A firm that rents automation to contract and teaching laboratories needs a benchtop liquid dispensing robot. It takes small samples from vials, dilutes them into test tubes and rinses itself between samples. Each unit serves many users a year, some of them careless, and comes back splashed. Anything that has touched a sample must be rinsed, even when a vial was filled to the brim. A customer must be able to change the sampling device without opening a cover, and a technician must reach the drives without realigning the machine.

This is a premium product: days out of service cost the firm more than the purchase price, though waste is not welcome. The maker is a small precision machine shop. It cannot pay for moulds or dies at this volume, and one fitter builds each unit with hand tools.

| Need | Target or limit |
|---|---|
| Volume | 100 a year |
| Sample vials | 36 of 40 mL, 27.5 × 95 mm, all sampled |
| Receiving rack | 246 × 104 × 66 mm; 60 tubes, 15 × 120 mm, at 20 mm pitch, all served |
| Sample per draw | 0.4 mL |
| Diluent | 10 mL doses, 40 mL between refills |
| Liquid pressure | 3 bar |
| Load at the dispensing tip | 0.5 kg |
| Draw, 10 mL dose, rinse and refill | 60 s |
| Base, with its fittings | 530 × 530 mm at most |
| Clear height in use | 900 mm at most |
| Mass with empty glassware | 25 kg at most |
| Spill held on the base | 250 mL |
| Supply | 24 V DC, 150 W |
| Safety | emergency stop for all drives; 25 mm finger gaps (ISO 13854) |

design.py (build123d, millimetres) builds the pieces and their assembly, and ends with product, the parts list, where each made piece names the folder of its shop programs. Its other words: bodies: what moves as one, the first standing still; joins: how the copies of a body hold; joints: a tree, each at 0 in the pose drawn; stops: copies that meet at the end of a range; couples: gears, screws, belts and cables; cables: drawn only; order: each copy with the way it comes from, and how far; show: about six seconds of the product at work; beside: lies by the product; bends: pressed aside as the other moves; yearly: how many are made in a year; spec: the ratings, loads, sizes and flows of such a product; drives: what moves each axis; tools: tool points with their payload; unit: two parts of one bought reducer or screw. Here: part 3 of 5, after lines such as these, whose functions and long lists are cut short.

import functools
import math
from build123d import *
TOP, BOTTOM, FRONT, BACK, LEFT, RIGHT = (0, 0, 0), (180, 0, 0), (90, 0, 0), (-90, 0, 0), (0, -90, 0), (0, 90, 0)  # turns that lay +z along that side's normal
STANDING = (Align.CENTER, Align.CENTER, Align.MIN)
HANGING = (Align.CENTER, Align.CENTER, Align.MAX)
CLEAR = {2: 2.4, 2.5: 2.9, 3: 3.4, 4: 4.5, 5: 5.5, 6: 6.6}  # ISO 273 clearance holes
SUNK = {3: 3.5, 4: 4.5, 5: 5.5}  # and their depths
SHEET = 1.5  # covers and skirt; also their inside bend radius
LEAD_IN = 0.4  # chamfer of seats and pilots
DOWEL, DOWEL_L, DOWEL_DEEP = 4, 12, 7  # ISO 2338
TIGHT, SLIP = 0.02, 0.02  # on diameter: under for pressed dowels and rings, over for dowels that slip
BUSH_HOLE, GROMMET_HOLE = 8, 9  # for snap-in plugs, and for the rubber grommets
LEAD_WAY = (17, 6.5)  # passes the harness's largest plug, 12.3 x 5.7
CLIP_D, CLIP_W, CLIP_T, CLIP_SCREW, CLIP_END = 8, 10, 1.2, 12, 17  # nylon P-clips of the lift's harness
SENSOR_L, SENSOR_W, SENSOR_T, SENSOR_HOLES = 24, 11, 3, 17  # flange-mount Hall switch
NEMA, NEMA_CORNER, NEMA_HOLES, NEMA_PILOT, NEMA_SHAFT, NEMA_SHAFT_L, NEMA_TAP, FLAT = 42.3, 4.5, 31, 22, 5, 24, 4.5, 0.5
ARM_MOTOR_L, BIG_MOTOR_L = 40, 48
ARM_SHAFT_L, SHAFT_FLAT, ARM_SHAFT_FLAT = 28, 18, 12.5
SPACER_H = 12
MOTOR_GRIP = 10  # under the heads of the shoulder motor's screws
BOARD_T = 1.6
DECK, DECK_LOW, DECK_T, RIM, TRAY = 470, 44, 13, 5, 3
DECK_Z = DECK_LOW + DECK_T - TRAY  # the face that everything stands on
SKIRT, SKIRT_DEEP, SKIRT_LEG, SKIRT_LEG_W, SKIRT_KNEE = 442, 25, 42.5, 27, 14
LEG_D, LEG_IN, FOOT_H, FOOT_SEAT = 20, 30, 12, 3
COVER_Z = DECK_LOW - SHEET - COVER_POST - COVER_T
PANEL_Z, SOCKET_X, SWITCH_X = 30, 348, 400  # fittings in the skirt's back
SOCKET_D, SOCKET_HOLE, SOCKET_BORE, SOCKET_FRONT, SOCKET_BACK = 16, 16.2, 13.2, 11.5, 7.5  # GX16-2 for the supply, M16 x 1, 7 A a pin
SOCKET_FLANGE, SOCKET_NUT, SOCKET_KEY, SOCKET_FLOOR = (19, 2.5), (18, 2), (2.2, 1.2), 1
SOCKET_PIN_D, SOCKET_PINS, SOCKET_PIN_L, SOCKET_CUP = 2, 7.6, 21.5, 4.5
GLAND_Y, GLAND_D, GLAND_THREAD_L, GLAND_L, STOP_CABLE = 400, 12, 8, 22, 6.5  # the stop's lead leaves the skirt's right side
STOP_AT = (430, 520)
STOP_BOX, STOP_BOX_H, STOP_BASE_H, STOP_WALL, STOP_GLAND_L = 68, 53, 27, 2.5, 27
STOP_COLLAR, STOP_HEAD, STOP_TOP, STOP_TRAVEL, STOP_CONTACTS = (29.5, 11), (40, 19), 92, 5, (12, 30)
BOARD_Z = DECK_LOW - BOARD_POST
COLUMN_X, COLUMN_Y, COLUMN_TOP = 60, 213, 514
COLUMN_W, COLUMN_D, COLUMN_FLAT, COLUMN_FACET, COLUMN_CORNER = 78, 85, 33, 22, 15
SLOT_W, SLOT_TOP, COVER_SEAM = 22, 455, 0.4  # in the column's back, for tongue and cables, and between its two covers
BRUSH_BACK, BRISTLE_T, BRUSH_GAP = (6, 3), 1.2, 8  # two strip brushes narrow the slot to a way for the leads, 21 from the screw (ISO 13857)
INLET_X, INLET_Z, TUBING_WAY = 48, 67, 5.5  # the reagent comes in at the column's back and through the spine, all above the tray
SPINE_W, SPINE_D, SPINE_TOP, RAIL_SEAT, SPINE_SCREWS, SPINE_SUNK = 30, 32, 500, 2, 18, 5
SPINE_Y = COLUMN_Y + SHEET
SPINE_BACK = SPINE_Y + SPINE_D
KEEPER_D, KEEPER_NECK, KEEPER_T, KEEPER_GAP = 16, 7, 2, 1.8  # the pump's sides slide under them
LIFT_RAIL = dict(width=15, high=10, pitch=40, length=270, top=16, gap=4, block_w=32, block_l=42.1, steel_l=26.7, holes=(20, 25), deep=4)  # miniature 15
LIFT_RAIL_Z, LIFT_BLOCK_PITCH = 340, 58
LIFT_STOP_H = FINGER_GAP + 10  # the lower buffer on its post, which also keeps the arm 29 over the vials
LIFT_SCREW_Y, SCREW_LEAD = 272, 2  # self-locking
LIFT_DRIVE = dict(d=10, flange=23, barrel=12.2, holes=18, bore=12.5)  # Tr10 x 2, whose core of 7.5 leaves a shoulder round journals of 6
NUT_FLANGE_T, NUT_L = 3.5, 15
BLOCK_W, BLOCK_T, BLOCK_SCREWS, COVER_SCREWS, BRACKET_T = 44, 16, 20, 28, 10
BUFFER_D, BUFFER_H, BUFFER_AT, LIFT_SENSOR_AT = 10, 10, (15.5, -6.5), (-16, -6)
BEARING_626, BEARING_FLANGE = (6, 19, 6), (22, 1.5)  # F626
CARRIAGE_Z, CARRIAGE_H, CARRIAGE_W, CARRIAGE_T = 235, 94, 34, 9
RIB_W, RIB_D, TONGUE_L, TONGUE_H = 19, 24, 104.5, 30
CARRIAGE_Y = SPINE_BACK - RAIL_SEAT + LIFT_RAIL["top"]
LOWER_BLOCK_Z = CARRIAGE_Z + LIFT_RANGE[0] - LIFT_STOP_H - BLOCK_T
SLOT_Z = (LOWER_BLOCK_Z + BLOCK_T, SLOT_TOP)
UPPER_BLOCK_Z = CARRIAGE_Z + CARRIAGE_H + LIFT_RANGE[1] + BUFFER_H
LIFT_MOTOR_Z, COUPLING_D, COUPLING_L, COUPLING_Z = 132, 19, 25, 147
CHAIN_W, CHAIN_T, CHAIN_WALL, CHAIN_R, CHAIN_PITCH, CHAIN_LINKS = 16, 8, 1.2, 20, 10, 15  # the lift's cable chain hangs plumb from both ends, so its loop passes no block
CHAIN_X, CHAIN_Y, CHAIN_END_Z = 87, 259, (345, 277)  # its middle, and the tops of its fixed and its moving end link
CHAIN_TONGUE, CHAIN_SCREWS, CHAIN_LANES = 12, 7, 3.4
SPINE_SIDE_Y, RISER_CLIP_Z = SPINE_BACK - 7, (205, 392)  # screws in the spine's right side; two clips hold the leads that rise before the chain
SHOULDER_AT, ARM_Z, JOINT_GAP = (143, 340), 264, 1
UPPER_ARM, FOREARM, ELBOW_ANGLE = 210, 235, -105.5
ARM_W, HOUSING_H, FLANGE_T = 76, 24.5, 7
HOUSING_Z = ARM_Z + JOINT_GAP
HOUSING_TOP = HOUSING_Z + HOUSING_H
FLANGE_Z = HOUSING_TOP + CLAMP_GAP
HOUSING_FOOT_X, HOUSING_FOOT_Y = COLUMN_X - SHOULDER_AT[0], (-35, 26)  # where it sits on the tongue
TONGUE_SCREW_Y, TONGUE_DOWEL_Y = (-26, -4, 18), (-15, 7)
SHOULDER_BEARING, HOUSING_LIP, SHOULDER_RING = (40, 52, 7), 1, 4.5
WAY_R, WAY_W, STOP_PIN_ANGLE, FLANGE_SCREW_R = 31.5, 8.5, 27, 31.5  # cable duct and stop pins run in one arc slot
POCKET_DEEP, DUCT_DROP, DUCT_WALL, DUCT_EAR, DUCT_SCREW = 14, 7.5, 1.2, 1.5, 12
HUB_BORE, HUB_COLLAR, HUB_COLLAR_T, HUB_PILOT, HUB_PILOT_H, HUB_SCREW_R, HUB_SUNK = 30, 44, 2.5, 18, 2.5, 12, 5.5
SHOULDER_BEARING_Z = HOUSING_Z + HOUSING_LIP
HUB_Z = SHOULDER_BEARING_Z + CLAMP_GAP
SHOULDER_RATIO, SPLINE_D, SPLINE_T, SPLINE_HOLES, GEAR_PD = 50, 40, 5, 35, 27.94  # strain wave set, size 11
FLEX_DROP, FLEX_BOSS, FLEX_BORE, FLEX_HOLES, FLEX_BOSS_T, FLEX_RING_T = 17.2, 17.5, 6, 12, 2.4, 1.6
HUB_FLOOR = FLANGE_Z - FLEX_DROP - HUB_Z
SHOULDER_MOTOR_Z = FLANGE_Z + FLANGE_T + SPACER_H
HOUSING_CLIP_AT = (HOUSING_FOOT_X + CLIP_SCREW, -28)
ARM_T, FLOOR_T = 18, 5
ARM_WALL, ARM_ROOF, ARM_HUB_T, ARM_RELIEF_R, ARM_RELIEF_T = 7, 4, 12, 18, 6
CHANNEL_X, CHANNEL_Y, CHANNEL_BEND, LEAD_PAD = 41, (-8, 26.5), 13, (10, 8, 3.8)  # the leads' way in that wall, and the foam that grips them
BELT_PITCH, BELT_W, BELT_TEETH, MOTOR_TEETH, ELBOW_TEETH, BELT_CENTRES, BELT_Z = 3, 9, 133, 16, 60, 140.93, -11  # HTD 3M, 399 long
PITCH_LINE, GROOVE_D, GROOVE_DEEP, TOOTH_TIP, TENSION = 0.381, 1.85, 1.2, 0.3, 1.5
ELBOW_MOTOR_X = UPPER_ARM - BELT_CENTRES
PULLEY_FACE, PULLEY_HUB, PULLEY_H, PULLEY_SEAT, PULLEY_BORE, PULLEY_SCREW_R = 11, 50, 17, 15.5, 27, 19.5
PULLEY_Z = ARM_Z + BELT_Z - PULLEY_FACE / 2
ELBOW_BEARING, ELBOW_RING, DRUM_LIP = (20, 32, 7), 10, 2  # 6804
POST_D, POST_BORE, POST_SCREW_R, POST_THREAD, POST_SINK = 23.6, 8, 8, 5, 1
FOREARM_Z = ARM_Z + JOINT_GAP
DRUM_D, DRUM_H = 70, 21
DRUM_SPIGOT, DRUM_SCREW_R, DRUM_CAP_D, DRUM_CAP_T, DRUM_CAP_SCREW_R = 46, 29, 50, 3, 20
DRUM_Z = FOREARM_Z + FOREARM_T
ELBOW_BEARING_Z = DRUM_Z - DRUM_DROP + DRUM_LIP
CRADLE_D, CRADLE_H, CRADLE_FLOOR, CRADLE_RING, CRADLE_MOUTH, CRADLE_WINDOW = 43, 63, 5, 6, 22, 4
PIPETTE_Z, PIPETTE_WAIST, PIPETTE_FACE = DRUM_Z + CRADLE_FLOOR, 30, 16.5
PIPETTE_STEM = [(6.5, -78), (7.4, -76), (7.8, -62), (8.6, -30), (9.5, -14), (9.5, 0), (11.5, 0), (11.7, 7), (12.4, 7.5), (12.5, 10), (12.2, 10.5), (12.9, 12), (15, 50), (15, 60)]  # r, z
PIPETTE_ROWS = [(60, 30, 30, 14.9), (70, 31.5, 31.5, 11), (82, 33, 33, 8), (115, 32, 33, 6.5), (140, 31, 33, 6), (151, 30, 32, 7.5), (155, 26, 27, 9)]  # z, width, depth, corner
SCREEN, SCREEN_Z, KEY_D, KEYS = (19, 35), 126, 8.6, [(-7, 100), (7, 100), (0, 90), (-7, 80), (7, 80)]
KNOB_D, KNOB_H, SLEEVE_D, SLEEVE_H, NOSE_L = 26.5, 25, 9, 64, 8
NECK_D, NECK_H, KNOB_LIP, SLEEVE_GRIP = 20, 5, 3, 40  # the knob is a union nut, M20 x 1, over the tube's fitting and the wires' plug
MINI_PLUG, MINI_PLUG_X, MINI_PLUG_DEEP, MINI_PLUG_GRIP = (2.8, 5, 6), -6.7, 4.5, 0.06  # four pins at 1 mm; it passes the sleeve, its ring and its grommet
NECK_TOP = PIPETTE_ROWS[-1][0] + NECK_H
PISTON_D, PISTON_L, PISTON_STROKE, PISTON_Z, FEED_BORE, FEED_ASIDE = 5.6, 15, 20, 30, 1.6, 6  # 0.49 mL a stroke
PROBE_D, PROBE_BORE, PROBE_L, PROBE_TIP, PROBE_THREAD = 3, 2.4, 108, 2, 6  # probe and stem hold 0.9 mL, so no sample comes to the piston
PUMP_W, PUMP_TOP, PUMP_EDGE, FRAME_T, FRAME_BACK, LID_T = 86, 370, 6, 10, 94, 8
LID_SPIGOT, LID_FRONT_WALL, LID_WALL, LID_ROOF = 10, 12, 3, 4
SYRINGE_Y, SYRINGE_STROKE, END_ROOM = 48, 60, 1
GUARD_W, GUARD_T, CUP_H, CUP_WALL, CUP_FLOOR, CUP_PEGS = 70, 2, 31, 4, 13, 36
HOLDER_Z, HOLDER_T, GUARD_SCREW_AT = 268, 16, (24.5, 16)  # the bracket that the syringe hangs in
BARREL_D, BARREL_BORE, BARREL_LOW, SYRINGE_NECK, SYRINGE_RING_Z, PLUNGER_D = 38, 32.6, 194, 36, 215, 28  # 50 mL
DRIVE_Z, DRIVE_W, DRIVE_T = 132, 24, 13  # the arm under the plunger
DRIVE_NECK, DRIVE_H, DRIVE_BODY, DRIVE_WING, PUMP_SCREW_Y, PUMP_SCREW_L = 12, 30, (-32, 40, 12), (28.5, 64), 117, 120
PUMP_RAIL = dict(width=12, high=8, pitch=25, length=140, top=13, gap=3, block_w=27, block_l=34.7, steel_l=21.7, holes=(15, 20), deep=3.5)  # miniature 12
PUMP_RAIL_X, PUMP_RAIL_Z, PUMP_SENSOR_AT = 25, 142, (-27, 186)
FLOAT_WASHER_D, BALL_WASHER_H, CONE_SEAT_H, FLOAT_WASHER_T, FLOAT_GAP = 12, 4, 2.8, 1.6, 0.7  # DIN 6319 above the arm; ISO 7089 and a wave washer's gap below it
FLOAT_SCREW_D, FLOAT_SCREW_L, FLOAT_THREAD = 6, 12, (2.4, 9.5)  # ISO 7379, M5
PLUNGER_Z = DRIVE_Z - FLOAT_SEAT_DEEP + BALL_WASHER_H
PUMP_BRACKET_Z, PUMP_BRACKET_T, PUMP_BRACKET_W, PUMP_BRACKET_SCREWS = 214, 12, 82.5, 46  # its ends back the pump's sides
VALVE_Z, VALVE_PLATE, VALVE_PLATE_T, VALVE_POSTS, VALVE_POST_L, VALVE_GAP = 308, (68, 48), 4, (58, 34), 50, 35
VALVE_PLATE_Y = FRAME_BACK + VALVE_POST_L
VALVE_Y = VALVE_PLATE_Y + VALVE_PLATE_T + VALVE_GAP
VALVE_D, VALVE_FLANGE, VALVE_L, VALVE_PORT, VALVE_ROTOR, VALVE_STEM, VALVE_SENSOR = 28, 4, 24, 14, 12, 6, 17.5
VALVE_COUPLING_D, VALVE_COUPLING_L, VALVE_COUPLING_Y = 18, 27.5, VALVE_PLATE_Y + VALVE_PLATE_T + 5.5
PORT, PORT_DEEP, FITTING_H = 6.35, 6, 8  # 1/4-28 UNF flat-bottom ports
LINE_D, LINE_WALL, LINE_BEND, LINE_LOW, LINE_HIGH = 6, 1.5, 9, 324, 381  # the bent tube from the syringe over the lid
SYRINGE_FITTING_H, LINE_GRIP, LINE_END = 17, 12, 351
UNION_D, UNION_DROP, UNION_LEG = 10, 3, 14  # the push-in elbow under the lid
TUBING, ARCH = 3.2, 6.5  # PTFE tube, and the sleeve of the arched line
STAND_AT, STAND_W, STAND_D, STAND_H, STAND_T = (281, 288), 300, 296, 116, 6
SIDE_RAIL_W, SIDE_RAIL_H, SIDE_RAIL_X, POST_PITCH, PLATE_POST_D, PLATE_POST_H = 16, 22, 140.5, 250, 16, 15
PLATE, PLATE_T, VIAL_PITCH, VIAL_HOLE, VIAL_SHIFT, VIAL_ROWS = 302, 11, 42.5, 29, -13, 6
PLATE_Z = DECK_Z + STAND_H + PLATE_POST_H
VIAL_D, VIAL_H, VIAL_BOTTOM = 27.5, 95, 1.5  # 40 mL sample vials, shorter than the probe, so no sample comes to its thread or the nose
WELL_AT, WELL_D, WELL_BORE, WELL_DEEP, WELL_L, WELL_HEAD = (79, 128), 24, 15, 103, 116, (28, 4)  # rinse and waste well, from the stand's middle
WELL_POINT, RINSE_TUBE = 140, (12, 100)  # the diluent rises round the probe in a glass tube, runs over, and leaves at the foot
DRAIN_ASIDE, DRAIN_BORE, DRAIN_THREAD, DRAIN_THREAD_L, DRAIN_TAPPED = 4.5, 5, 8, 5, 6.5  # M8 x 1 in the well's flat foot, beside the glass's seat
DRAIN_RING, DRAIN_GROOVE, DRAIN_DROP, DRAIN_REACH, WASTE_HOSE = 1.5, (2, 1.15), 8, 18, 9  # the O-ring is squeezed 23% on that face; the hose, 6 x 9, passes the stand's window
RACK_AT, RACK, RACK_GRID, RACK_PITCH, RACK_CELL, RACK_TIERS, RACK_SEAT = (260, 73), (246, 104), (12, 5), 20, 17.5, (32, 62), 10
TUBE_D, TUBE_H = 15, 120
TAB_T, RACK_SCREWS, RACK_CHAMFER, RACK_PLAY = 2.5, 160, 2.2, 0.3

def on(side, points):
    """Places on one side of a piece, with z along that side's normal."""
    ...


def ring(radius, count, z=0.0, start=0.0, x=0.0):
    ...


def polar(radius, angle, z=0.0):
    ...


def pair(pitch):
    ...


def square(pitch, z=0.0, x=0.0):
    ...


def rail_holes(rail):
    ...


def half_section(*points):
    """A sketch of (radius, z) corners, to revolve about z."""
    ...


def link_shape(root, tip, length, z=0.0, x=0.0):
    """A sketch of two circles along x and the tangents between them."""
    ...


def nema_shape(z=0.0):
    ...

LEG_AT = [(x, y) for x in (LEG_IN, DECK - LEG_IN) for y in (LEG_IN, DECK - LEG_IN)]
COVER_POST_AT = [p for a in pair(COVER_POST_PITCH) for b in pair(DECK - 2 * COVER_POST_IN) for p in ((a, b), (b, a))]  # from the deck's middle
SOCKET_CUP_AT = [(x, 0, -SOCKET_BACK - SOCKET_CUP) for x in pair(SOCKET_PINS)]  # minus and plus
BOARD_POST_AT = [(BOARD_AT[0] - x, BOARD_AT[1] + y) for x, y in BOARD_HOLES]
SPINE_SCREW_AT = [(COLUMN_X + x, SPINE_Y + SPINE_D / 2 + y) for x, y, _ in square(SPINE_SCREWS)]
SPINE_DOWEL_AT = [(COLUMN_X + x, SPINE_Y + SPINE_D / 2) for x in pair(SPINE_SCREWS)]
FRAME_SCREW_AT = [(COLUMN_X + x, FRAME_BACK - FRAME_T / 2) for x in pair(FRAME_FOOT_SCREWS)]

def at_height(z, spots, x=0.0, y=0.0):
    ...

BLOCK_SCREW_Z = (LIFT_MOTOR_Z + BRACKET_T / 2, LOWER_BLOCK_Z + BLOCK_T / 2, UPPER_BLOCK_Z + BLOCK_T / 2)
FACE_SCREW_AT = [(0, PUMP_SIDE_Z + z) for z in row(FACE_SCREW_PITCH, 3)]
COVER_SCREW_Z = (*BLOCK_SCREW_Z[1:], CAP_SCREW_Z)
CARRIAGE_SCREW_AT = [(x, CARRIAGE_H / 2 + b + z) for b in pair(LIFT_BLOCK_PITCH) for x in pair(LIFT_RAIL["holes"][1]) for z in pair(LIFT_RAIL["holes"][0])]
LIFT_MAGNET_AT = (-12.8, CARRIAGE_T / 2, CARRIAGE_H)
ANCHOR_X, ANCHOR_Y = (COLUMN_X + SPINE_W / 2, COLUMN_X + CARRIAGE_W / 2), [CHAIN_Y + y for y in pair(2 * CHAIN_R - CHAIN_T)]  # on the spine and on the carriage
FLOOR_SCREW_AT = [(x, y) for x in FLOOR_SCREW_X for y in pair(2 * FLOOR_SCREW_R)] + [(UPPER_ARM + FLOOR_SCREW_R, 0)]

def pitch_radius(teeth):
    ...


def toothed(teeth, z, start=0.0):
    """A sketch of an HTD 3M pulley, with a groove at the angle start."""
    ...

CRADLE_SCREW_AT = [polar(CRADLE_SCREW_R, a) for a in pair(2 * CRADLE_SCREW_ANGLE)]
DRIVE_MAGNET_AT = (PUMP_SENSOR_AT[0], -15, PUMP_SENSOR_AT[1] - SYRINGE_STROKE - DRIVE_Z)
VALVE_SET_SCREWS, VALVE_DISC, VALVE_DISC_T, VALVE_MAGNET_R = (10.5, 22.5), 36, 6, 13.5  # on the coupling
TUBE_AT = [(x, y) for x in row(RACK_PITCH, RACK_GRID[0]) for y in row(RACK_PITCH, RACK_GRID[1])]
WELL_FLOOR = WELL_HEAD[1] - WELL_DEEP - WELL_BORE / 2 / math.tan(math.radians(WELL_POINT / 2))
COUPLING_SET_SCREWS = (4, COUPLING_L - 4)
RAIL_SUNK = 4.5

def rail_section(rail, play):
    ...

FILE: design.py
def make_rail_block(rail):
    with BuildPart() as block:
        with Locations((0, rail["gap"], 0)):
            Box(rail["block_w"], rail["top"] - rail["gap"], rail["steel_l"], align=(Align.CENTER, Align.MIN, Align.CENTER))
            Box(rail["block_w"] - 1, rail["top"] - rail["gap"] - 0.6, rail["block_l"], align=(Align.CENTER, Align.MIN, Align.CENTER))
        extrude(rail_section(rail, 0.05), amount=rail["block_l"], both=True, mode=Mode.SUBTRACT)
        with on(BACK, block_holes(rail, rail["top"])):
            Hole(3 / 2, rail["deep"])
    return block.part


def block_holes(rail, y):
    return [(x, y, z) for x in pair(rail["holes"][1]) for z in pair(rail["holes"][0])]


def make_buffer():
    with BuildPart() as buffer:
        Cylinder(BUFFER_D / 2, BUFFER_H, align=STANDING)
        fillet(buffer.edges().group_by(Axis.Z)[-1], 1.5)
        Cylinder(4 / 2, 8, align=HANGING)
    return buffer.part


def make_chain_end():
    """The last link, with a tongue for two screws. Origin: the middle of its face inside the loop, where the tongue begins."""
    with BuildPart() as end:
        Box(CHAIN_W, CHAIN_T, CHAIN_PITCH, align=(Align.CENTER, Align.MIN, Align.MIN))
        with Locations((0, CHAIN_T / 2)):
            Box(CHAIN_W - 2 * CHAIN_WALL, CHAIN_T - 2 * CHAIN_WALL, CHAIN_PITCH, align=STANDING, mode=Mode.SUBTRACT)
        Box(CHAIN_W, CHAIN_WALL, CHAIN_TONGUE, align=(Align.CENTER, Align.MIN, Align.MAX))
        with on(BACK, [(x, CHAIN_WALL, -CHAIN_TONGUE / 2) for x in pair(CHAIN_SCREWS)]):
            Hole(2.4 / 2)
    return end.part


def make_brush(side):
    """The right (1) or left (-1) one. Origin: the middle of the slot, inside the cover, on the bench."""
    edge, low, high = SLOT_W / 2, SLOT_Z[0] + 0.5, SLOT_Z[1] + 5
    toward = Align.MIN if side > 0 else Align.MAX
    with BuildPart() as brush:
        with Locations((side * BRUSH_GAP / 2, -1, low)):
            Box(edge - BRUSH_GAP / 2, BRISTLE_T, high - low, align=(toward, Align.MAX, Align.MIN))
        with Locations((0, 0, CARRIAGE_Z + TONGUE_H / 2)):
            Box(RIB_W + 0.2, 4 * SHEET, TONGUE_H + 1, mode=Mode.SUBTRACT)
        with Locations((side * edge, 0, low)):
            Box(*BRUSH_BACK, high - low, align=(toward, Align.MAX, Align.MIN))
    return brush.part


def make_home_sensor():
    """Its lead leaves at +x."""
    with BuildPart() as sensor:
        with BuildSketch():
            RectangleRounded(SENSOR_L, SENSOR_W, 1.5)
        extrude(amount=SENSOR_T)
        with GridLocations(SENSOR_HOLES, 1, 2, 1):
            Hole(3.4 / 2)
    return sensor.part


def make_circular_spline():
    with BuildPart() as spline:
        Cylinder(SPLINE_D / 2, SPLINE_T, align=STANDING)
        chamfer(spline.edges().filter_by(GeomType.CIRCLE), LEAD_IN)
        Hole(0.501 * GEAR_PD)
        with Locations(*ring(SPLINE_HOLES / 2, 6)):
            Hole(CLEAR[2.5] / 2)
    return spline.part


def make_flexspline():
    """With its clamp ring. Origin: the circular spline's lower face."""
    r, t, low, boss = 0.4965 * GEAR_PD, 0.35, -FLEX_DROP, FLEX_BOSS / 2
    top = low + FLEX_BOSS_T + FLEX_RING_T
    with BuildPart() as cup:
        revolve(half_section((FLEX_BORE / 2, low), (boss, low), (boss, low + t), (r - 4 * t, low + t), (r - t / 2, low + 4 * t), (r - t / 2, -t), (r, 0), (r, SPLINE_T - 0.3), (r - 1.5 * t, SPLINE_T - 0.3),
                             (r - 1.5 * t, low + 4.5 * t), (r - 4.5 * t, low + 2 * t), (boss, low + 2 * t), (boss, top), (FLEX_BORE / 2, top)), axis=Axis.Z)
        with Locations(*ring(FLEX_HOLES / 2, 6, 0, 30)):
            Hole(CLEAR[3] / 2)
    return cup.part


WAVE_SET_SCREW, WAVE_HUB = -7, 12.5
WAVE_HUB_L = FLANGE_Z - SHOULDER_MOTOR_Z + ARM_SHAFT_L


def make_wave_generator():
    """The plug floats on its hub by an Oldham coupling. The hub points down and is set flush with the shaft's end, with set screws at -y and +x."""
    with BuildPart() as plug:
        Cylinder(0.475 * GEAR_PD, SPLINE_T - 0.6, align=STANDING)
        Cylinder(WAVE_HUB / 2, WAVE_HUB_L, align=HANGING)
        with BuildSketch():  # between the races of its thin bearing
            Circle(0.44 * GEAR_PD)
            Circle(0.38 * GEAR_PD, mode=Mode.SUBTRACT)
        extrude(amount=1, mode=Mode.SUBTRACT)
        Hole((NEMA_SHAFT + SLIP) / 2)
        with Locations(Location((0, -WAVE_HUB / 2, WAVE_SET_SCREW), FRONT), Location((WAVE_HUB / 2, 0, WAVE_SET_SCREW), RIGHT)):
            Hole(2 / 2, 5)
    return plug.part


BELT_LEAN = math.asin((pitch_radius(ELBOW_TEETH) - pitch_radius(MOTOR_TEETH)) / BELT_CENTRES)
SMALL_PULLEY_FACE, SMALL_PULLEY_FLANGE = 10.3, 1.2


def make_motor_pulley():
    """Without a hub. Origin: the middle of its teeth, with a set screw sunk among them at -y."""
    half = SMALL_PULLEY_FACE / 2
    with BuildPart() as pulley:
        extrude(toothed(MOTOR_TEETH, -half, 180 + 180 / MOTOR_TEETH), amount=SMALL_PULLEY_FACE)
        with Locations(*[(0, 0, z) for z in pair(SMALL_PULLEY_FACE + SMALL_PULLEY_FLANGE)]):
            Cylinder(18 / 2, SMALL_PULLEY_FLANGE)
        Hole(NEMA_SHAFT / 2)
        with on(FRONT, [(0, -8, 0)]):
            Hole(3 / 2, 7)
    return pulley.part


def belt_point(s, h):
    """The point s along the belt from the far side of the elbow's pulley, and h outside the pitch line. Origin: the motor's axis."""
    r1, r2, length = pitch_radius(MOTOR_TEETH), pitch_radius(ELBOW_TEETH), BELT_TEETH * BELT_PITCH
    s %= length
    side, s = (1, s) if s <= length / 2 else (-1, length - s)
    wrap, run = r2 * (math.pi / 2 + BELT_LEAN), BELT_CENTRES * math.cos(BELT_LEAN)
    if s < wrap + run:
        a, along = min(s, wrap) / r2, max(s - wrap, 0)
        return BELT_CENTRES + (r2 + h) * math.cos(a) - along * math.sin(a), side * ((r2 + h) * math.sin(a) + along * math.cos(a))
    a = wrap / r2 + (s - wrap - run) / r1
    return (r1 + h) * math.cos(a), side * (r1 + h) * math.sin(a)


def make_belt():
    tooth = [(-0.9, 0), (-0.85, 0.55), (-0.33, 1.12), (0.33, 1.12), (0.85, 0.55), (0.9, 0)]
    with BuildPart() as belt:
        with BuildSketch():
            add(link_shape(2 * pitch_radius(MOTOR_TEETH) + 1.6, 2 * pitch_radius(ELBOW_TEETH) + 1.6, BELT_CENTRES))
            Polygon(*[belt_point(k * BELT_PITCH + u, -PITCH_LINE - deep) for k in range(BELT_TEETH) for u, deep in tooth], align=None, mode=Mode.SUBTRACT)
        extrude(amount=BELT_W / 2, both=True)
    return belt.part


def make_locknut():
    """M20 x 1, slotted for a face spanner."""
    with BuildPart() as nut:
        revolve(half_section((10, 0), (11.8, 0), (13.5, 0.8), (13.5, 4.5), (10, 4.5)), axis=Axis.Z)
        with Locations((0, 0, 4.5)):
            with PolarLocations(13.5, 4):
                Box(3.6, 3, 5, mode=Mode.SUBTRACT)
    return nut.part

def make_pipette_body():
    """Origin: its shoulder on the cradle's floor; the screen faces +x."""
    with BuildPart() as body:
        revolve(half_section((0, PIPETTE_STEM[0][1]), *PIPETTE_STEM, (0, PIPETTE_STEM[-1][1])), axis=Axis.Z)
        for z, width, depth, corner in PIPETTE_ROWS:
            with BuildSketch(Plane.XY.offset(z)):
                RectangleRounded(depth - 0.2, width - 0.2, corner - 0.1)
        loft()
        with Locations((0, 0, NECK_TOP)):  # under the knob: a port for the feed tube and a socket for the wires
            Cylinder(NECK_D / 2, NECK_H, align=HANGING)
            Hole(PORT / 2, PORT_DEEP)
        with Locations((MINI_PLUG_X, 0, NECK_TOP)):
            Box(MINI_PLUG[0], MINI_PLUG[1] - MINI_PLUG_GRIP, MINI_PLUG_DEEP, align=HANGING, mode=Mode.SUBTRACT)
        with BuildSketch(Plane.YZ.offset(PIPETTE_FACE - 2.5)):
            with Locations((0, SCREEN_Z)):
                RectangleRounded(*SCREEN, 1)
            with Locations(*KEYS):
                Circle(KEY_D / 2)
        extrude(amount=5, mode=Mode.SUBTRACT)
        low, high = PISTON_Z - PISTON_STROKE, PISTON_Z + PISTON_L
        with Locations((0, 0, low)):  # the piston's room opens into the one passage, which the diluent flushes from end to end
            Cylinder(PISTON_D / 2 + 0.02, high - low, align=STANDING, mode=Mode.SUBTRACT)
            Cylinder(PROBE_BORE / 2, low - PIPETTE_STEM[0][1], align=HANGING, mode=Mode.SUBTRACT)
        with on(RIGHT, [(-0.5, 0, z) for z in (low - 1.5, high + 10)]):
            Cylinder(FEED_BORE / 2, FEED_ASIDE + 1.5, align=STANDING, mode=Mode.SUBTRACT)
        with Locations((FEED_ASIDE, 0, low - 2.5)):
            Cylinder(FEED_BORE / 2 + 0.1, high - low + 13.5, align=STANDING, mode=Mode.SUBTRACT)
        with Locations((0, 0, high + 9)):
            Cylinder(FEED_BORE / 2 + 0.1, PIPETTE_ROWS[-1][0], align=STANDING, mode=Mode.SUBTRACT)
        with on(LEFT, [(0, 0, high + 0.3)]):  # vents the piston's back
            Cylinder(0.5, PIPETTE_WAIST, align=STANDING, mode=Mode.SUBTRACT)
    return body.part


def make_pipette_screen():
    with BuildPart() as screen:
        with BuildSketch():
            RectangleRounded(SCREEN[1], SCREEN[0], 1)
        extrude(amount=2.6)
    return screen.part


def make_pipette_key():
    with BuildPart() as key:
        Cylinder(KEY_D / 2, 3.2, align=STANDING)
        fillet(key.edges().group_by(Axis.Z)[-1], 1)
    return key.part


def make_pipette_knob():
    """A union nut: it turns on the strain relief, and slides up the sleeve with it."""
    r, neck, mouth, lip = KNOB_D / 2, NECK_D / 2, SLEEVE_D / 2, KNOB_H - KNOB_LIP
    with BuildPart() as knob:
        revolve(half_section((neck, 0), (r - 1, 0), (r, 1), (r, 14), (r - 1.5, 16.5), (r - 3.5, 17.5), (r - 4.5, 22), (r - 6, KNOB_H), (mouth, KNOB_H), (mouth, lip), (6.5, lip), (7, 16.5), (neck, 13)), axis=Axis.Z)
        with PolarLocations(r + 0.3, 24):
            Cylinder(0.9, KNOB_H, align=STANDING, mode=Mode.SUBTRACT)
    return knob.part


def make_pipette_nose():
    with BuildPart() as nose:
        revolve(half_section((PROBE_BORE / 2, 0), (PROBE_BORE / 2, PROBE_THREAD - NOSE_L), (4 / 2, PROBE_THREAD - NOSE_L), (4 / 2, -NOSE_L), (3.3, -NOSE_L), (4.6, 0)), axis=Axis.Z)
    return nose.part


def make_probe():
    """Screws into the nose, M4 x 0.5, and seals on its end face. Origin: the nose's face."""
    r, bore, tip = PROBE_D / 2, PROBE_BORE / 2, -PROBE_L
    with BuildPart() as probe:
        revolve(half_section((bore, PROBE_THREAD), (bore, tip + 8), (FEED_BORE / 2, tip + 3), (FEED_BORE / 2, tip), (PROBE_TIP / 2, tip), (PROBE_TIP / 2 + 0.1, tip + 3), (r, tip + 8), (r, -0.3),
                             (4 / 2, -0.3), (4 / 2, PROBE_THREAD)), axis=Axis.Z)
        with BuildSketch(Plane.XY.offset(-0.3)):
            RegularPolygon(4.5 / 2, 6, major_radius=False)
            Circle(bore, mode=Mode.SUBTRACT)
        extrude(amount=-2.5)
    return probe.part


def make_line_sleeve():
    """The strain relief on the pipette, which grips the arched sleeve. Origin: the knob's top."""
    r, bore, under = SLEEVE_D / 2, ARCH / 2, -KNOB_LIP - 0.1
    with BuildPart() as sleeve:
        revolve(half_section((bore, -1), (bore + 1, under - 1.2), (6, under - 1.2), (6, under), (r - 0.1, under), (r - 0.1, 0), (7, 0), (7, 1.2), (r, 1.2), (r, SLEEVE_H - 2), (3.9, SLEEVE_H), (bore, SLEEVE_H)), axis=Axis.Z)
    return sleeve.part


def make_pipette_plug():
    with BuildPart() as plug:
        Box(*MINI_PLUG, align=STANDING)
        chamfer(plug.faces().sort_by(Axis.Z)[0].edges(), 0.3)
    return plug.part


def make_hole_plug(wall):
    """Four barbed fingers catch behind that wall. Origin: under its head."""
    r, bore, end = BUSH_HOLE / 2, 3.3, -wall - 1.6
    with BuildPart() as plug:
        revolve(half_section((bore, end), (r - 0.2, end), (r + 0.35, -wall - 0.1), (r, -wall - 0.1), (r, 0), (r + 0.7, 0), (r + 0.7, 1), (0, 1), (0, 0), (bore, 0)), axis=Axis.Z)
        with Locations((0, 0, -0.5)):
            with PolarLocations(r, 4):
                Box(r, 1.2, -end, align=HANGING, mode=Mode.SUBTRACT)
    return plug.part


def make_oval_grommet():
    """For the upper arm's roof; it is slit at one end, and goes round the leads after their plugs have passed. Origin: under its upper lip."""
    length, width = LEAD_WAY
    with BuildPart() as grommet:
        for z, high, lip in ((0, 1, 1.4), (-ARM_ROOF, ARM_ROOF, 0), (-ARM_ROOF - 1, 1, 1.4)):
            with BuildSketch(Plane.XY.offset(z)):
                SlotOverall(length + lip, width + lip)
                SlotOverall(9, 3.4, mode=Mode.SUBTRACT)
                Rectangle(length, 0.2, align=(Align.MIN, Align.CENTER), mode=Mode.SUBTRACT)
            extrude(amount=high)
    return grommet.part


def make_lead_pad():
    with BuildPart() as pad:
        Box(*LEAD_PAD, align=HANGING)
    return pad.part


def make_grommet(bore):
    """For the pump lid's roof. Origin: under its upper lip."""
    r, lip, low = GROMMET_HOLE / 2, GROMMET_HOLE / 2 + 0.8, -LID_ROOF
    with BuildPart() as grommet:
        revolve(half_section((bore / 2, low - 1.5), (r - 0.3, low - 1.5), (lip, low), (r, low), (r, 0), (lip, 0), (lip - 0.3, 1), (bore / 2, 1)), axis=Axis.Z)
    return grommet.part


def make_p_clip():
    """Origin: its screw's hole, at the underside; the cable runs along y at -x."""
    r, b = (CLIP_D + CLIP_T) / 2, 1 + CLIP_T / 2
    middle, upper, end = r + CLIP_T / 2, 1.5 * CLIP_T + 0.2, CLIP_END - CLIP_SCREW
    fall = math.degrees(math.asin((middle - upper - b) / (r + b)))
    knee = polar(r + b, fall)[0] - CLIP_SCREW
    with BuildPart() as clip:
        with BuildLine(Plane.XZ) as band:
            Line((end, CLIP_T / 2), (-CLIP_SCREW, CLIP_T / 2))
            CenterArc((-CLIP_SCREW, middle), r, -90, -270 - fall)
            CenterArc((knee, upper + b), b, 180 - fall, 90 + fall)
            Line((knee, upper), (end, upper))
        with BuildSketch(Plane((end, 0, CLIP_T / 2), x_dir=(0, 1, 0), z_dir=(-1, 0, 0))):
            Rectangle(CLIP_W, CLIP_T)
        sweep(path=band.line)
        Hole(4.4 / 2)
        fillet(clip.edges().filter_by(Axis.Z).group_by(Axis.X)[-1], 0.4 * CLIP_W)
    return clip.part


CHAMBER_TOP = HOLDER_Z + 1.5
HEAD_TOP = HOLDER_T + GUARD_T


def make_syringe_head():
    """Origin: its shoulder under the bracket, as for barrel and collar."""
    with BuildPart() as head:
        revolve(half_section((FEED_BORE / 2, CHAMBER_TOP - HOLDER_Z), (BARREL_BORE / 2, CHAMBER_TOP - HOLDER_Z), (BARREL_BORE / 2, -1), (BARREL_D / 2, -1), (BARREL_D / 2, -4), (20.5, -4), (20.5, 0),
                             (SYRINGE_NECK / 2, 0), (SYRINGE_NECK / 2, HEAD_TOP - 1), (SYRINGE_NECK / 2 - 1, HEAD_TOP), (PORT / 2, HEAD_TOP), (PORT / 2, HEAD_TOP - PORT_DEEP), (FEED_BORE / 2, HEAD_TOP - PORT_DEEP)), axis=Axis.Z)
    return head.part


def make_syringe_barrel():
    low = BARREL_LOW + 2 - HOLDER_Z
    with BuildPart() as barrel:
        revolve(half_section((BARREL_BORE / 2, low), (BARREL_D / 2, low), (BARREL_D / 2, -1), (BARREL_BORE / 2, -1)), axis=Axis.Z)
    return barrel.part


def make_syringe_collar():
    low, flange, r = BARREL_LOW - HOLDER_Z, SYRINGE_RING_Z - HOLDER_Z, BARREL_D / 2
    with BuildPart() as collar:
        revolve(half_section((PLUNGER_D / 2 + 0.1, low), (r, low), (r + 1, low + 1), (r + 1, flange), (23.5, flange), (24, flange + 1), (24, flange + 4), (23, flange + 5), (r, flange + 5), (r, low + 2),
                             (PLUNGER_D / 2 + 0.1, low + 2)), axis=Axis.Z)
    return collar.part


def make_syringe_plunger():
    """Origin: its foot on the ball washer."""
    r, piston, top = PLUNGER_D / 2, BARREL_BORE / 2 - 0.02, CHAMBER_TOP - 0.5 - SYRINGE_STROKE - END_ROOM - PLUNGER_Z
    with BuildPart() as plunger:
        revolve(half_section((0, 0), (10.5, 0), (10.5, 4), (r, 6), (r, top - 10), (piston, top - 10), (piston, top), (0, top)), axis=Axis.Z)
        with on(BOTTOM, [(0, 0, 0)]):
            Hole(5 / 2, 14)
    return plunger.part


def make_washer(thickness):
    with BuildPart() as washer:
        Cylinder(FLOAT_WASHER_D / 2, thickness, align=STANDING)
        Hole(6.4 / 2)
    return washer.part


def make_cone_seat():
    """DIN 6319 D, 120 degrees."""
    with BuildPart() as seat:
        Cylinder(FLOAT_WASHER_D / 2, CONE_SEAT_H, align=STANDING)
        with Locations((0, 0, CONE_SEAT_H)):
            CounterSinkHole(7.1 / 2, 11 / 2, counter_sink_angle=120)
    return seat.part


def make_ball_washer():
    """DIN 6319 C, R9. Origin: the underside of its cone seat."""
    ball, slope = 9, math.radians(30)
    with BuildPart() as washer:
        add(make_washer(BALL_WASHER_H))
        with Locations((0, 0, CONE_SEAT_H - 11 / 2 * math.tan(slope) + ball / math.cos(slope))):
            Sphere(ball, mode=Mode.INTERSECT)
    return washer.part


def make_shoulder_screw():
    """Origin: its shoulder on the plunger's foot; the thread points to -z."""
    r, top, (neck, end) = FLOAT_SCREW_D / 2, FLOAT_SCREW_L + 4.5, FLOAT_THREAD
    with BuildPart() as screw:
        revolve(half_section((0, -end), (2, -end), (5 / 2, 0.5 - end), (5 / 2, -neck), (1.93, -neck), (1.93, 0), (r, 0), (r, FLOAT_SCREW_L), (5, FLOAT_SCREW_L), (5, top - 0.4), (4.6, top), (0, top)), axis=Axis.Z)
        with BuildSketch(Plane.XY.offset(top)):
            RegularPolygon(3 / 2, 6, major_radius=False)
        extrude(amount=-2.4, mode=Mode.SUBTRACT)
    return screw.part


def make_fitting(head, height, socket=None):
    """A 1/4-28 nut with its ferrule, or with a push-in socket. Origin: the port's flat bottom."""
    with BuildPart() as fitting:
        Cylinder(PORT / 2, PORT_DEEP + 1, align=STANDING)
        with Locations((0, 0, PORT_DEEP + 1)):
            Cylinder(head / 2, height - 1, align=STANDING)
        chamfer(fitting.edges().group_by(Axis.Z)[-1], 0.8)
        Hole(FEED_BORE / 2)
        if socket:
            with Locations((0, 0, PORT_DEEP + height)):
                Hole(socket / 2, LINE_GRIP)
    return fitting.part


def make_line_union():
    """A push-in elbow. Origin: where its bores meet; the steel line comes from +z, the PTFE tube from -x."""
    with BuildPart() as union:
        with Locations((0, 0, -UNION_D / 2)):
            Cylinder(UNION_D / 2, UNION_D / 2 + UNION_DROP + LINE_GRIP, align=STANDING)
        chamfer(union.edges().filter_by(GeomType.CIRCLE), 0.8)
        with on(LEFT, [(0, 0, 0)]):
            Cylinder(7.5 / 2, UNION_LEG, align=STANDING)
        with on(TOP, [(0, 0, UNION_DROP + LINE_GRIP)]):
            CounterBoreHole(FEED_BORE / 2, (LINE_D - 0.08) / 2, LINE_GRIP, UNION_DROP + LINE_GRIP + FEED_BORE / 2)
        with on(LEFT, [(-UNION_LEG, 0, 0)]):
            CounterBoreHole(FEED_BORE / 2 - 0.05, TUBING / 2, 9, UNION_LEG)
    return union.part


VALVE_PORTS = [(RIGHT, (1, 0)), (LEFT, (-1, 0)), (FRONT, (0, -1))]  # pipette, reagent, syringe


def make_valve_body():
    """Origin: its flange's face toward the motor."""
    with BuildPart() as body:
        extrude(nema_shape(), amount=VALVE_FLANGE)
        Cylinder(VALVE_D / 2, VALVE_L, align=STANDING)
        with on(BOTTOM, [(0, 0, 0)]):
            Hole(VALVE_STEM / 2 + 0.05, VALVE_PORT)
        with Locations((0, 0, VALVE_PORT)):
            Cylinder(VALVE_ROTOR / 2 + 0.02, 12.1, mode=Mode.SUBTRACT)
        for side, (x, y) in VALVE_PORTS:
            with on(side, [(x * VALVE_D / 2, y * VALVE_D / 2, VALVE_PORT)]):
                CounterBoreHole(FEED_BORE / 2, PORT / 2, PORT_DEEP, VALVE_D / 2)
        with Locations(*square(NEMA_HOLES)):
            Hole(CLEAR[3] / 2)
    return body.part


def make_valve_rotor():
    with BuildPart() as rotor:
        with Locations((0, 0, VALVE_PORT)):
            Cylinder(VALVE_ROTOR / 2, 12)
            Cylinder(VALVE_STEM / 2, VALVE_PORT + 12, align=HANGING)
        for side in (RIGHT, FRONT):  # the L-shaped passage
            with on(side, [(0, 0, VALVE_PORT)]):
                with Locations((0, 0, -0.5)):
                    Cylinder(FEED_BORE / 2, VALVE_ROTOR, align=STANDING, mode=Mode.SUBTRACT)
        with Locations((0, VALVE_STEM / 2 - FLAT, -1)):
            Box(VALVE_STEM, VALVE_STEM, 12, align=(Align.CENTER, Align.MIN, Align.MAX), mode=Mode.SUBTRACT)
    return rotor.part


def make_rack():
    """A three-tier rack of 60 places. Origin: the middle of its underside."""
    with BuildPart() as rack:
        with BuildSketch():
            RectangleRounded(*RACK, 3)
            with Locations(*TUBE_AT):
                Circle(RACK_SEAT / 2, mode=Mode.SUBTRACT)
        extrude(amount=3)
        chamfer(rack.faces().sort_by(Axis.Z)[0].outer_wire().edges(), RACK_CHAMFER)
        with BuildSketch(*[Plane.XY.offset(z) for z in RACK_TIERS]):
            RectangleRounded(*RACK, 3)
            with Locations(*TUBE_AT):
                Rectangle(RACK_CELL, RACK_CELL, mode=Mode.SUBTRACT)
        extrude(amount=3.5)
        with BuildSketch(Plane.XY.offset(3)):
            RectangleRounded(*RACK, 3)
            Rectangle(RACK[0] - 6, RACK[1], mode=Mode.SUBTRACT)
        extrude(amount=RACK_TIERS[1] - 3)
    return rack.part


def make_test_tube(d=TUBE_D, height=TUBE_H):
    r = d / 2
    with BuildPart() as tube:
        with BuildSketch(Plane.XZ):
            with BuildLine():
                RadiusArc((0, 0), (r, r), -r)
                Polyline((r, r), (r, height), (r - 1, height), (r - 1, r))
                RadiusArc((r - 1, r), (0, 1), r - 1)
                Line((0, 1), (0, 0))
            make_face()
        revolve(axis=Axis.Z)
    return tube.part


def make_vial():
    r = VIAL_D / 2
    with BuildPart() as vial:
        revolve(half_section((0, 0), (r - 1, 0), (r, 1), (r, VIAL_H), (r - 1.2, VIAL_H), (r - 1.2, VIAL_BOTTOM), (0, VIAL_BOTTOM)), axis=Axis.Z)
    return vial.part


def make_foot():
    with BuildPart() as foot:
        revolve(half_section((4.3 / 2, 0), (10, 0), (8.5, -FOOT_H), (4.5, -FOOT_H), (4.5, -FOOT_SEAT), (4.3 / 2, -FOOT_SEAT)), axis=Axis.Z)
    return foot.part


def make_gland(d, across, length):
    """A cable gland for the stop's lead. Origin: its shoulder on the wall; the thread points to -z."""
    r, dome, bore, body = d / 2, 0.56 * across, STOP_CABLE / 2, length / 6
    with BuildPart() as gland:
        revolve(half_section((bore, -GLAND_THREAD_L), (r, -GLAND_THREAD_L), (r, length / 4), (dome, length / 4), (dome, 0.75 * length), (r, length), (bore, length)), axis=Axis.Z)
        with BuildSketch():
            RegularPolygon(across / 2, 6, major_radius=False)
            Circle(bore, mode=Mode.SUBTRACT)
        extrude(amount=body)
    return gland.part


def stop_shell(height, floor):
    """Half of the stop's box, standing on z = 0, with its hollow from that floor up."""
    with BuildPart() as shell:
        with BuildSketch():
            RectangleRounded(STOP_BOX, STOP_BOX, 5)
        extrude(amount=height)
        with BuildSketch(Plane.XY.offset(floor)):
            RectangleRounded(STOP_BOX - 2 * STOP_WALL, STOP_BOX - 2 * STOP_WALL, 3)
        extrude(amount=height - STOP_WALL, mode=Mode.SUBTRACT)
    return shell.part


def make_stop_box():
    """With its gland toward +y. Origin: the middle of its underside."""
    with BuildPart() as base:
        add(stop_shell(STOP_BASE_H, STOP_WALL))
        with on(BACK, [(0, STOP_BOX / 2, STOP_BASE_H / 2)]):
            Hole(STOP_CABLE / 2, STOP_WALL)
            add(make_gland(20, 22, STOP_GLAND_L))
    return base.part


def make_stop_lid():
    """Origin: the middle of its joint with the base."""
    top = STOP_BOX_H - STOP_BASE_H
    with BuildPart() as lid:
        add(stop_shell(top, 0))
        fillet(lid.edges().group_by(Axis.Z)[-1], 2)
        with Locations((0, 0, top)):
            Hole(22.2 / 2)
            with GridLocations(STOP_BOX - 13, STOP_BOX - 13, 2, 2):  # its sunk screws
                Hole(3, 1.5)
    return lid.part


def make_stop_body():
    """The collar with its contact block. Origin: its seat on the lid."""
    r, high = STOP_COLLAR[0] / 2, STOP_COLLAR[1]
    with BuildPart() as body:
        revolve(half_section((0, -9), (14.5, -9), (14.5, -STOP_WALL), (11, -STOP_WALL), (11, 0), (r, 0), (r, high - 1), (r - 1, high), (9.05, high), (9.05, high - 2 * STOP_TRAVEL), (0, high - 2 * STOP_TRAVEL)), axis=Axis.Z)
        with Locations((0, 0, -9)):
            Box(*STOP_CONTACTS, 36, align=HANGING)
    return body.part


def make_stop_head():
    """Origin: the collar's seat on the lid."""
    r, top, low = STOP_HEAD[0] / 2, STOP_TOP - STOP_BOX_H, STOP_COLLAR[1] - STOP_TRAVEL
    with BuildPart() as head:
        revolve(half_section((0, low), (9, low), (9, top - STOP_HEAD[1]), (r, top - STOP_HEAD[1]), (r, top), (0, top)), axis=Axis.Z)
        fillet(head.edges().group_by(Axis.Z)[-1].filter_by(GeomType.CIRCLE), STOP_HEAD[1] / 2)
    return head.part


def make_supply_socket():
    """Shell, insert and two pins with solder cups. It goes in from behind the wall, and the supply's plug screws on at +z. Origin: its flange's face on the wall."""
    r, bore, flange, thick, c = SOCKET_D / 2, SOCKET_BORE / 2, SOCKET_FLANGE[0] / 2, SOCKET_FLANGE[1], LEAD_IN
    with BuildPart() as socket:
        revolve(half_section((0, -SOCKET_BACK), (r, -SOCKET_BACK), (r, -thick), (flange, -thick), (flange, 0), (r, 0), (r, SOCKET_FRONT - c), (r - c, SOCKET_FRONT),
                             (bore, SOCKET_FRONT), (bore, SOCKET_FLOOR), (0, SOCKET_FLOOR)), axis=Axis.Z)
        with Locations((0, bore, SOCKET_FLOOR)):  # the slot for the plug's key
            Box(*SOCKET_KEY, SOCKET_FRONT, align=STANDING, mode=Mode.SUBTRACT)
        with on(TOP, SOCKET_CUP_AT):
            Cylinder(SOCKET_PIN_D / 2, SOCKET_PIN_L, align=STANDING)
        with on(BOTTOM, SOCKET_CUP_AT):
            Hole(1.3 / 2, SOCKET_CUP - 0.5)
    return socket.part


def make_socket_nut():
    with BuildPart() as nut:
        with BuildSketch():
            RegularPolygon(SOCKET_NUT[0] / 2, 6, major_radius=False)
            Circle(SOCKET_D / 2, mode=Mode.SUBTRACT)
        extrude(amount=SOCKET_NUT[1])
    return nut.part


def make_inlet():
    """A bulkhead adapter: a port for the reagent's tube outside, a push-in socket inside."""
    with BuildPart() as union:
        revolve(half_section((FEED_BORE / 2, -2), (TUBING / 2, -2), (TUBING / 2, -10), (4, -10), (4, 0), (6, 0), (6, 8), (PORT / 2, 8), (PORT / 2, 8 - PORT_DEEP), (FEED_BORE / 2, 8 - PORT_DEEP)), axis=Axis.Z)
    return union.part


def make_drain_barb():
    """A swivelling elbow for the waste hose, with the O-ring's groove in its shoulder. Origin: its shoulder; the thread points to +z, the barb to +y."""
    r, bore, (wide, deep) = DRAIN_THREAD / 2, DRAIN_BORE / 2, DRAIN_GROOVE
    with BuildPart() as barb:
        with BuildSketch():
            RegularPolygon(14 / 2, 6, major_radius=False)
        extrude(amount=-3.4)
        Cylinder(r + wide, deep, align=HANGING, mode=Mode.SUBTRACT)
        revolve(half_section((0, DRAIN_THREAD_L), (r - 0.5, DRAIN_THREAD_L), (r, DRAIN_THREAD_L - 0.5), (r, -3), (4.5, -3), (4.5, -DRAIN_DROP - 4), (0, -DRAIN_DROP - 4)), axis=Axis.Z)
        with on(BACK, [(0, 0, -DRAIN_DROP)]):
            Cylinder(3.2, DRAIN_REACH, align=STANDING)
        with on(BACK, [(0, DRAIN_REACH - 5, -DRAIN_DROP)]):
            Cone(3.7, 3.1, 5, align=STANDING)
        with on(TOP, [(0, 0, DRAIN_THREAD_L)]):
            Hole(bore, DRAIN_THREAD_L + DRAIN_DROP + bore + 0.2)
        with on(BACK, [(0, DRAIN_REACH, -DRAIN_DROP)]):
            Hole(bore - 0.1, DRAIN_REACH)
    return barb.part


def make_drain_ring():
    with BuildPart() as seal:
        Torus((DRAIN_THREAD + DRAIN_RING) / 2, DRAIN_RING / 2)
    return seal.part


def make_switch():
    with BuildPart() as switch:
        Box(21, 15, 2, align=STANDING)
        Box(19, 12.7, 11, align=HANGING)
        with Locations(*[(x, 0, -11) for x in pair(7)]):
            Box(0.8, 4.8, 6.1, align=HANGING)
        with BuildSketch(Plane.XZ):
            Polygon((-8.3, 2), (8.3, 2), (8.3, 5.1), (0, 3.1), (-8.3, 3.1), align=None)
        extrude(amount=5, both=True)
    return switch.part


# ================================================================ where the pieces stand
def lift(z):
    return Pos(COLUMN_X, LIFT_SCREW_Y, z)


def shoulder(z, x=0.0):
    return Pos(SHOULDER_AT[0] + x, SHOULDER_AT[1], z)


def elbow(z):
    return shoulder(z, UPPER_ARM) * Rot(0, 0, ELBOW_ANGLE)


def tool(z):
    return elbow(z) * Pos(FOREARM, 0, 0)


def pump(y, z):
    return Pos(COLUMN_X, y, z)


def spots(frame, side, points):
    return [frame * Location(p, side) for p in points]


FLOOR = Pos(0, 0, 0)
MIDDLE = Pos(DECK / 2, DECK / 2, 0)
QUARTER = Rot(0, 0, 90)
SKIRT_BACK = (DECK + SKIRT) / 2
COLUMN, SPINE, CARRIAGE = pump(COLUMN_Y, DECK_Z), pump(SPINE_Y, DECK_Z), pump(CARRIAGE_Y, CARRIAGE_Z)
LIFT_RAIL_AT, PUMP_RAIL_AT = pump(SPINE_BACK - RAIL_SEAT, LIFT_RAIL_Z), Pos(COLUMN_X + PUMP_RAIL_X, FRAME_BACK, PUMP_RAIL_Z)
LIFT_MOTOR = lift(LIFT_MOTOR_Z) * QUARTER
SHOULDER_MOTOR = shoulder(SHOULDER_MOTOR_Z) * Rot(*BOTTOM)
ELBOW_MOTOR = shoulder(ARM_Z + SPACER_H, ELBOW_MOTOR_X) * Rot(*BOTTOM)
PUMP_MOTOR = pump(PUMP_SCREW_Y, PUMP_BRACKET_Z + PUMP_BRACKET_T) * Rot(*BOTTOM)
VALVE_MOTOR, VALVE_COUPLING, VALVE = (pump(y, VALVE_Z) * Rot(*BACK) for y in (VALVE_PLATE_Y, VALVE_COUPLING_Y, VALVE_Y))
SHOULDER_STATOR = SHOULDER_MOTOR * Rot(0, 0, -90)  # its plug and its encoder's lead face the column, where the elbow's motor never swings
ENCODERS = [motor * Location((0, 0, -ARM_MOTOR_L), BOTTOM) for motor in (SHOULDER_STATOR, ELBOW_MOTOR)]
MOTOR_PULLEY = shoulder(ARM_Z + BELT_Z, ELBOW_MOTOR_X)
DRIVE, SYRINGE, PIPETTE = pump(PUMP_SCREW_Y, DRIVE_Z), pump(SYRINGE_Y, HOLDER_Z), tool(PIPETTE_Z)
STAND, RACK_HOLDER = Pos(*STAND_AT, DECK_Z), Pos(*RACK_AT, DECK_Z)
STAND_ENDS = [STAND * Rot(0, 0, a) * Pos(0, -STAND_D / 2, 0) for a in (0, 180)]
STAND_WALL = STAND * Pos(-SIDE_RAIL_X - SIDE_RAIL_W / 2, 0, STAND_H)
STOP_BUTTON, STOP_GLAND = Pos(*STOP_AT, STOP_BOX_H), Location((SKIRT_BACK, GLAND_Y, PANEL_Z), RIGHT) * QUARTER
INLET = Location((INLET_X, COLUMN_Y + COLUMN_D, INLET_Z), BACK)
SOCKET, WELL = Location((SOCKET_X, SKIRT_BACK - SHEET, PANEL_Z), BACK), Pos(*STAND_AT, PLATE_Z) * Pos(*WELL_AT, PLATE_T)
DRAIN, BEHIND_SHEET = WELL * Pos(0, -DRAIN_ASIDE, WELL_HEAD[1] - WELL_L), Location((0, 0, -SHEET), BOTTOM)
ANCHORS = [Pos(*p) for p in zip(ANCHOR_X, ANCHOR_Y, CHAIN_END_Z)]
CHAIN_ENDS = [Location((CHAIN_X, y, z), turn) for y, z, turn in zip(ANCHOR_Y, CHAIN_END_Z, (BOTTOM, (0, 180, 0)))]
RISER_CLIPS = [Location((ANCHOR_X[0], SPINE_SIDE_Y, z), RIGHT) * QUARTER for z in RISER_CLIP_Z]
SENSORS = {"Lift": lift(UPPER_BLOCK_Z) * Location((*LIFT_SENSOR_AT, 0), BOTTOM) * QUARTER,
           "Syringe": Location((COLUMN_X + PUMP_SENSOR_AT[0], FRAME_BACK, PUMP_SENSOR_AT[1]), BACK) * QUARTER,
           "Valve": VALVE_MOTOR * Pos(0, VALVE_SENSOR, VALVE_PLATE_T)}
ENCODER_BODY = {"Shoulder": "carriage", "Elbow": "upper arm"}
MAGNETS = [CARRIAGE * Location(LIFT_MAGNET_AT, BOTTOM), DRIVE * Location(DRIVE_MAGNET_AT, BACK), VALVE_COUPLING * Pos(0, VALVE_MAGNET_R, 0)]
DOWELS = spots(FLOOR, TOP, at_height(DECK_Z - DOWEL_L / 2, SPINE_DOWEL_AT)) + spots(shoulder(HOUSING_Z - DOWEL_L / 2), TOP, [(HOUSING_FOOT_X, y, 0) for y in TONGUE_DOWEL_Y])
LIFT_BEARINGS = [lift(LOWER_BLOCK_Z + BEARING_626[2]) * Rot(*BOTTOM), *[lift(z + BLOCK_T - BEARING_626[2]) for z in (LOWER_BLOCK_Z, UPPER_BLOCK_Z)]]
SHOULDER_BEARINGS = [shoulder(SHOULDER_BEARING_Z + k * (SHOULDER_BEARING[2] + SHOULDER_RING)) for k in (0, 1)]
ELBOW_BEARINGS = [elbow(ELBOW_BEARING_Z + k * (ELBOW_BEARING[2] + ELBOW_RING)) for k in (0, 1)]
VALVE_FITTINGS = [VALVE * Location((x * (VALVE_D / 2 - PORT_DEEP), y * (VALVE_D / 2 - PORT_DEEP), VALVE_PORT), side) for side, (x, y) in VALVE_PORTS]
CLIP, DUCT = shoulder(HOUSING_TOP) * Pos(*HOUSING_CLIP_AT, 0), shoulder(HOUSING_TOP - POCKET_DEEP, -WAY_R)
VALVE_STUD = VALVE_PLATE_T + 4
TUBE_Z = TAB_T + 3 + math.sqrt(TUBE_D ** 2 - RACK_SEAT ** 2) / 2 - TUBE_D / 2
RINSE_TUBE_Z = WELL_FLOOR + RINSE_TUBE[0] / 2 * (1 / math.sin(math.radians(WELL_POINT / 2)) - 1)
BUFFER_POST = LIFT_STOP_H - BUFFER_H
FLAT_R = NEMA_SHAFT / 2 - FLAT

# Medium thread lock goes on all that turns or shakes: the set screws in metal hubs, the two locknuts, and the screws of shoulder, elbow and both nuts.
SCREWS = {  # name: standard, body, places
    "Foot screw": ("ISO4762 M4x40", "base", spots(FLOOR, BOTTOM, at_height(FOOT_H - FOOT_SEAT, LEG_AT))),
    "Bottom cover screw": ("ISO7380 M3x6", "base", spots(MIDDLE, BOTTOM, at_height(COVER_Z, COVER_POST_AT))),
    "Board screw": ("ISO7380 M3x5", "base", spots(FLOOR, BOTTOM, at_height(BOARD_Z - BOARD_T, BOARD_POST_AT))),
    "Spine screw": ("ISO4762 M6x20", "base", spots(FLOOR, BOTTOM, at_height(DECK_LOW, SPINE_SCREW_AT))),
    "Lift rail screw": ("ISO4762 M3x12", "base", spots(LIFT_RAIL_AT, BACK, [(0, LIFT_RAIL["high"] - RAIL_SUNK, z) for z in rail_holes(LIFT_RAIL)])),

    "Lift carriage screw": ("ISO4762 M3x12", "carriage", spots(CARRIAGE, BACK, [(x, CARRIAGE_T, z) for x, z in CARRIAGE_SCREW_AT])),
    "Lift nut screw": ("ISO4762 M3x10", "carriage", spots(lift(CARRIAGE_Z + CARRIAGE_H), TOP, ring(LIFT_DRIVE["holes"] / 2, 4, NUT_FLANGE_T, 45))),
    "Block screw": ("ISO4762 M4x35", "base", spots(pump(SPINE_Y, 0), FRONT, [(x, SPINE_SUNK, z) for z in BLOCK_SCREW_Z for x in pair(BLOCK_SCREWS)])),
    "Lift motor screw": ("ISO4762 M3x14", "base", spots(LIFT_MOTOR, TOP, square(NEMA_HOLES, BRACKET_T))),
    "Lift set screw": ("ISO4026 M4x6", "lift screw", spots(lift(COUPLING_Z) * QUARTER, BACK, [(0, FLAT_R + 6, z) for z in COUPLING_SET_SCREWS])),
    "Face screw": ("ISO7380 M4x12", "base", spots(pump(COLUMN_Y, 0), FRONT, [(x, -KEEPER_GAP - KEEPER_T, z) for x, z in FACE_SCREW_AT])),
    "Column cover screw": ("ISO7380 M3x6", "base", spots(pump(COLUMN_Y, 0), BACK, [(x, COLUMN_D, z) for z in COVER_SCREW_Z for x in pair(COVER_SCREWS)])),
    "Tongue screw": ("ISO4762 M5x30", "carriage", spots(shoulder(HOUSING_TOP), TOP, [(HOUSING_FOOT_X, y, -SUNK[5]) for y in TONGUE_SCREW_Y])),
    "Flange screw": ("ISO4762 M3x10", "carriage", spots(shoulder(FLANGE_Z), TOP, ring(FLANGE_SCREW_R, 4, FLANGE_T - SUNK[3], 45))),
    "Shoulder motor screw": ("ISO4762 M3x14", "carriage", spots(SHOULDER_MOTOR, TOP, square(NEMA_HOLES, MOTOR_GRIP))),
    "Spline screw": ("ISO4762 M2.5x10", "carriage", spots(shoulder(FLANGE_Z), BOTTOM, ring(SPLINE_HOLES / 2, 6))),
    "Flexspline screw": ("ISO4762 M3x8", "upper arm", spots(shoulder(HUB_Z + HUB_FLOOR), TOP, ring(FLEX_HOLES / 2, 6, FLEX_BOSS_T + FLEX_RING_T, 30))),
    "Wave generator set screw": ("ISO4026 M2x4", "shoulder rotor", [shoulder(FLANGE_Z + WAVE_SET_SCREW) * at for at in (Location((0, -FLAT_R - 4, 0), FRONT), Location((NEMA_SHAFT / 2 + 4, 0, 0), RIGHT))]),
    "Hub screw": ("ISO4762 M4x14", "upper arm", spots(shoulder(ARM_Z - ARM_HUB_T), BOTTOM, ring(HUB_SCREW_R, 6, HUB_SUNK))),
    "Elbow motor screw": ("ISO4762 M3x20", "upper arm", spots(ELBOW_MOTOR, TOP, square(NEMA_HOLES, SPACER_H + ARM_ROOF))),
    "Pulley set screw": ("ISO4026 M3x3", "elbow rotor", spots(MOTOR_PULLEY, FRONT, [(0, -FLAT_R - 3, 0)])),
    "Arm floor screw": ("ISO7380 M3x12", "upper arm", spots(shoulder(ARM_Z - ARM_T), BOTTOM, at_height(-FLOOR_T, FLOOR_SCREW_AT))),
    "Post screw": ("ISO7380 M4x12", "upper arm", spots(shoulder(ARM_Z - ARM_T, UPPER_ARM), BOTTOM, ring(POST_SCREW_R, 4, -FLOOR_T, 45))),
    "Drum screw": ("ISO4762 M4x16", "forearm", spots(elbow(FOREARM_Z), BOTTOM, ring(DRUM_SCREW_R, 4, SUNK[4], 45))),
    "Pulley screw": ("ISO4762 M3x20", "forearm", spots(elbow(PULLEY_Z), BOTTOM, ring(PULLEY_SCREW_R, 4, SUNK[3]))),
    "Elbow cap screw": ("ISO10642 M3x8", "forearm", spots(elbow(DRUM_Z), TOP, ring(DRUM_CAP_SCREW_R, 4, DRUM_H, 45))),
    "Cradle screw": ("ISO4762 M3x16", "forearm", spots(tool(FOREARM_Z + SUNK[3]), BOTTOM, CRADLE_SCREW_AT)),
    "Pipette set screw": ("ISO4026 M4x6", "forearm", spots(tool(DRUM_Z), LEFT, [(-PIPETTE_WAIST / 2 - 6, 0, CRADLE_H - CRADLE_RING)])),
    "Frame screw": ("ISO4762 M5x20", "base", spots(FLOOR, BOTTOM, at_height(DECK_LOW, FRAME_SCREW_AT))),
    "Pump rail screw": ("ISO4762 M3x10", "base", spots(PUMP_RAIL_AT, BACK, [(0, PUMP_RAIL["high"] - RAIL_SUNK, z) for z in rail_holes(PUMP_RAIL)])),
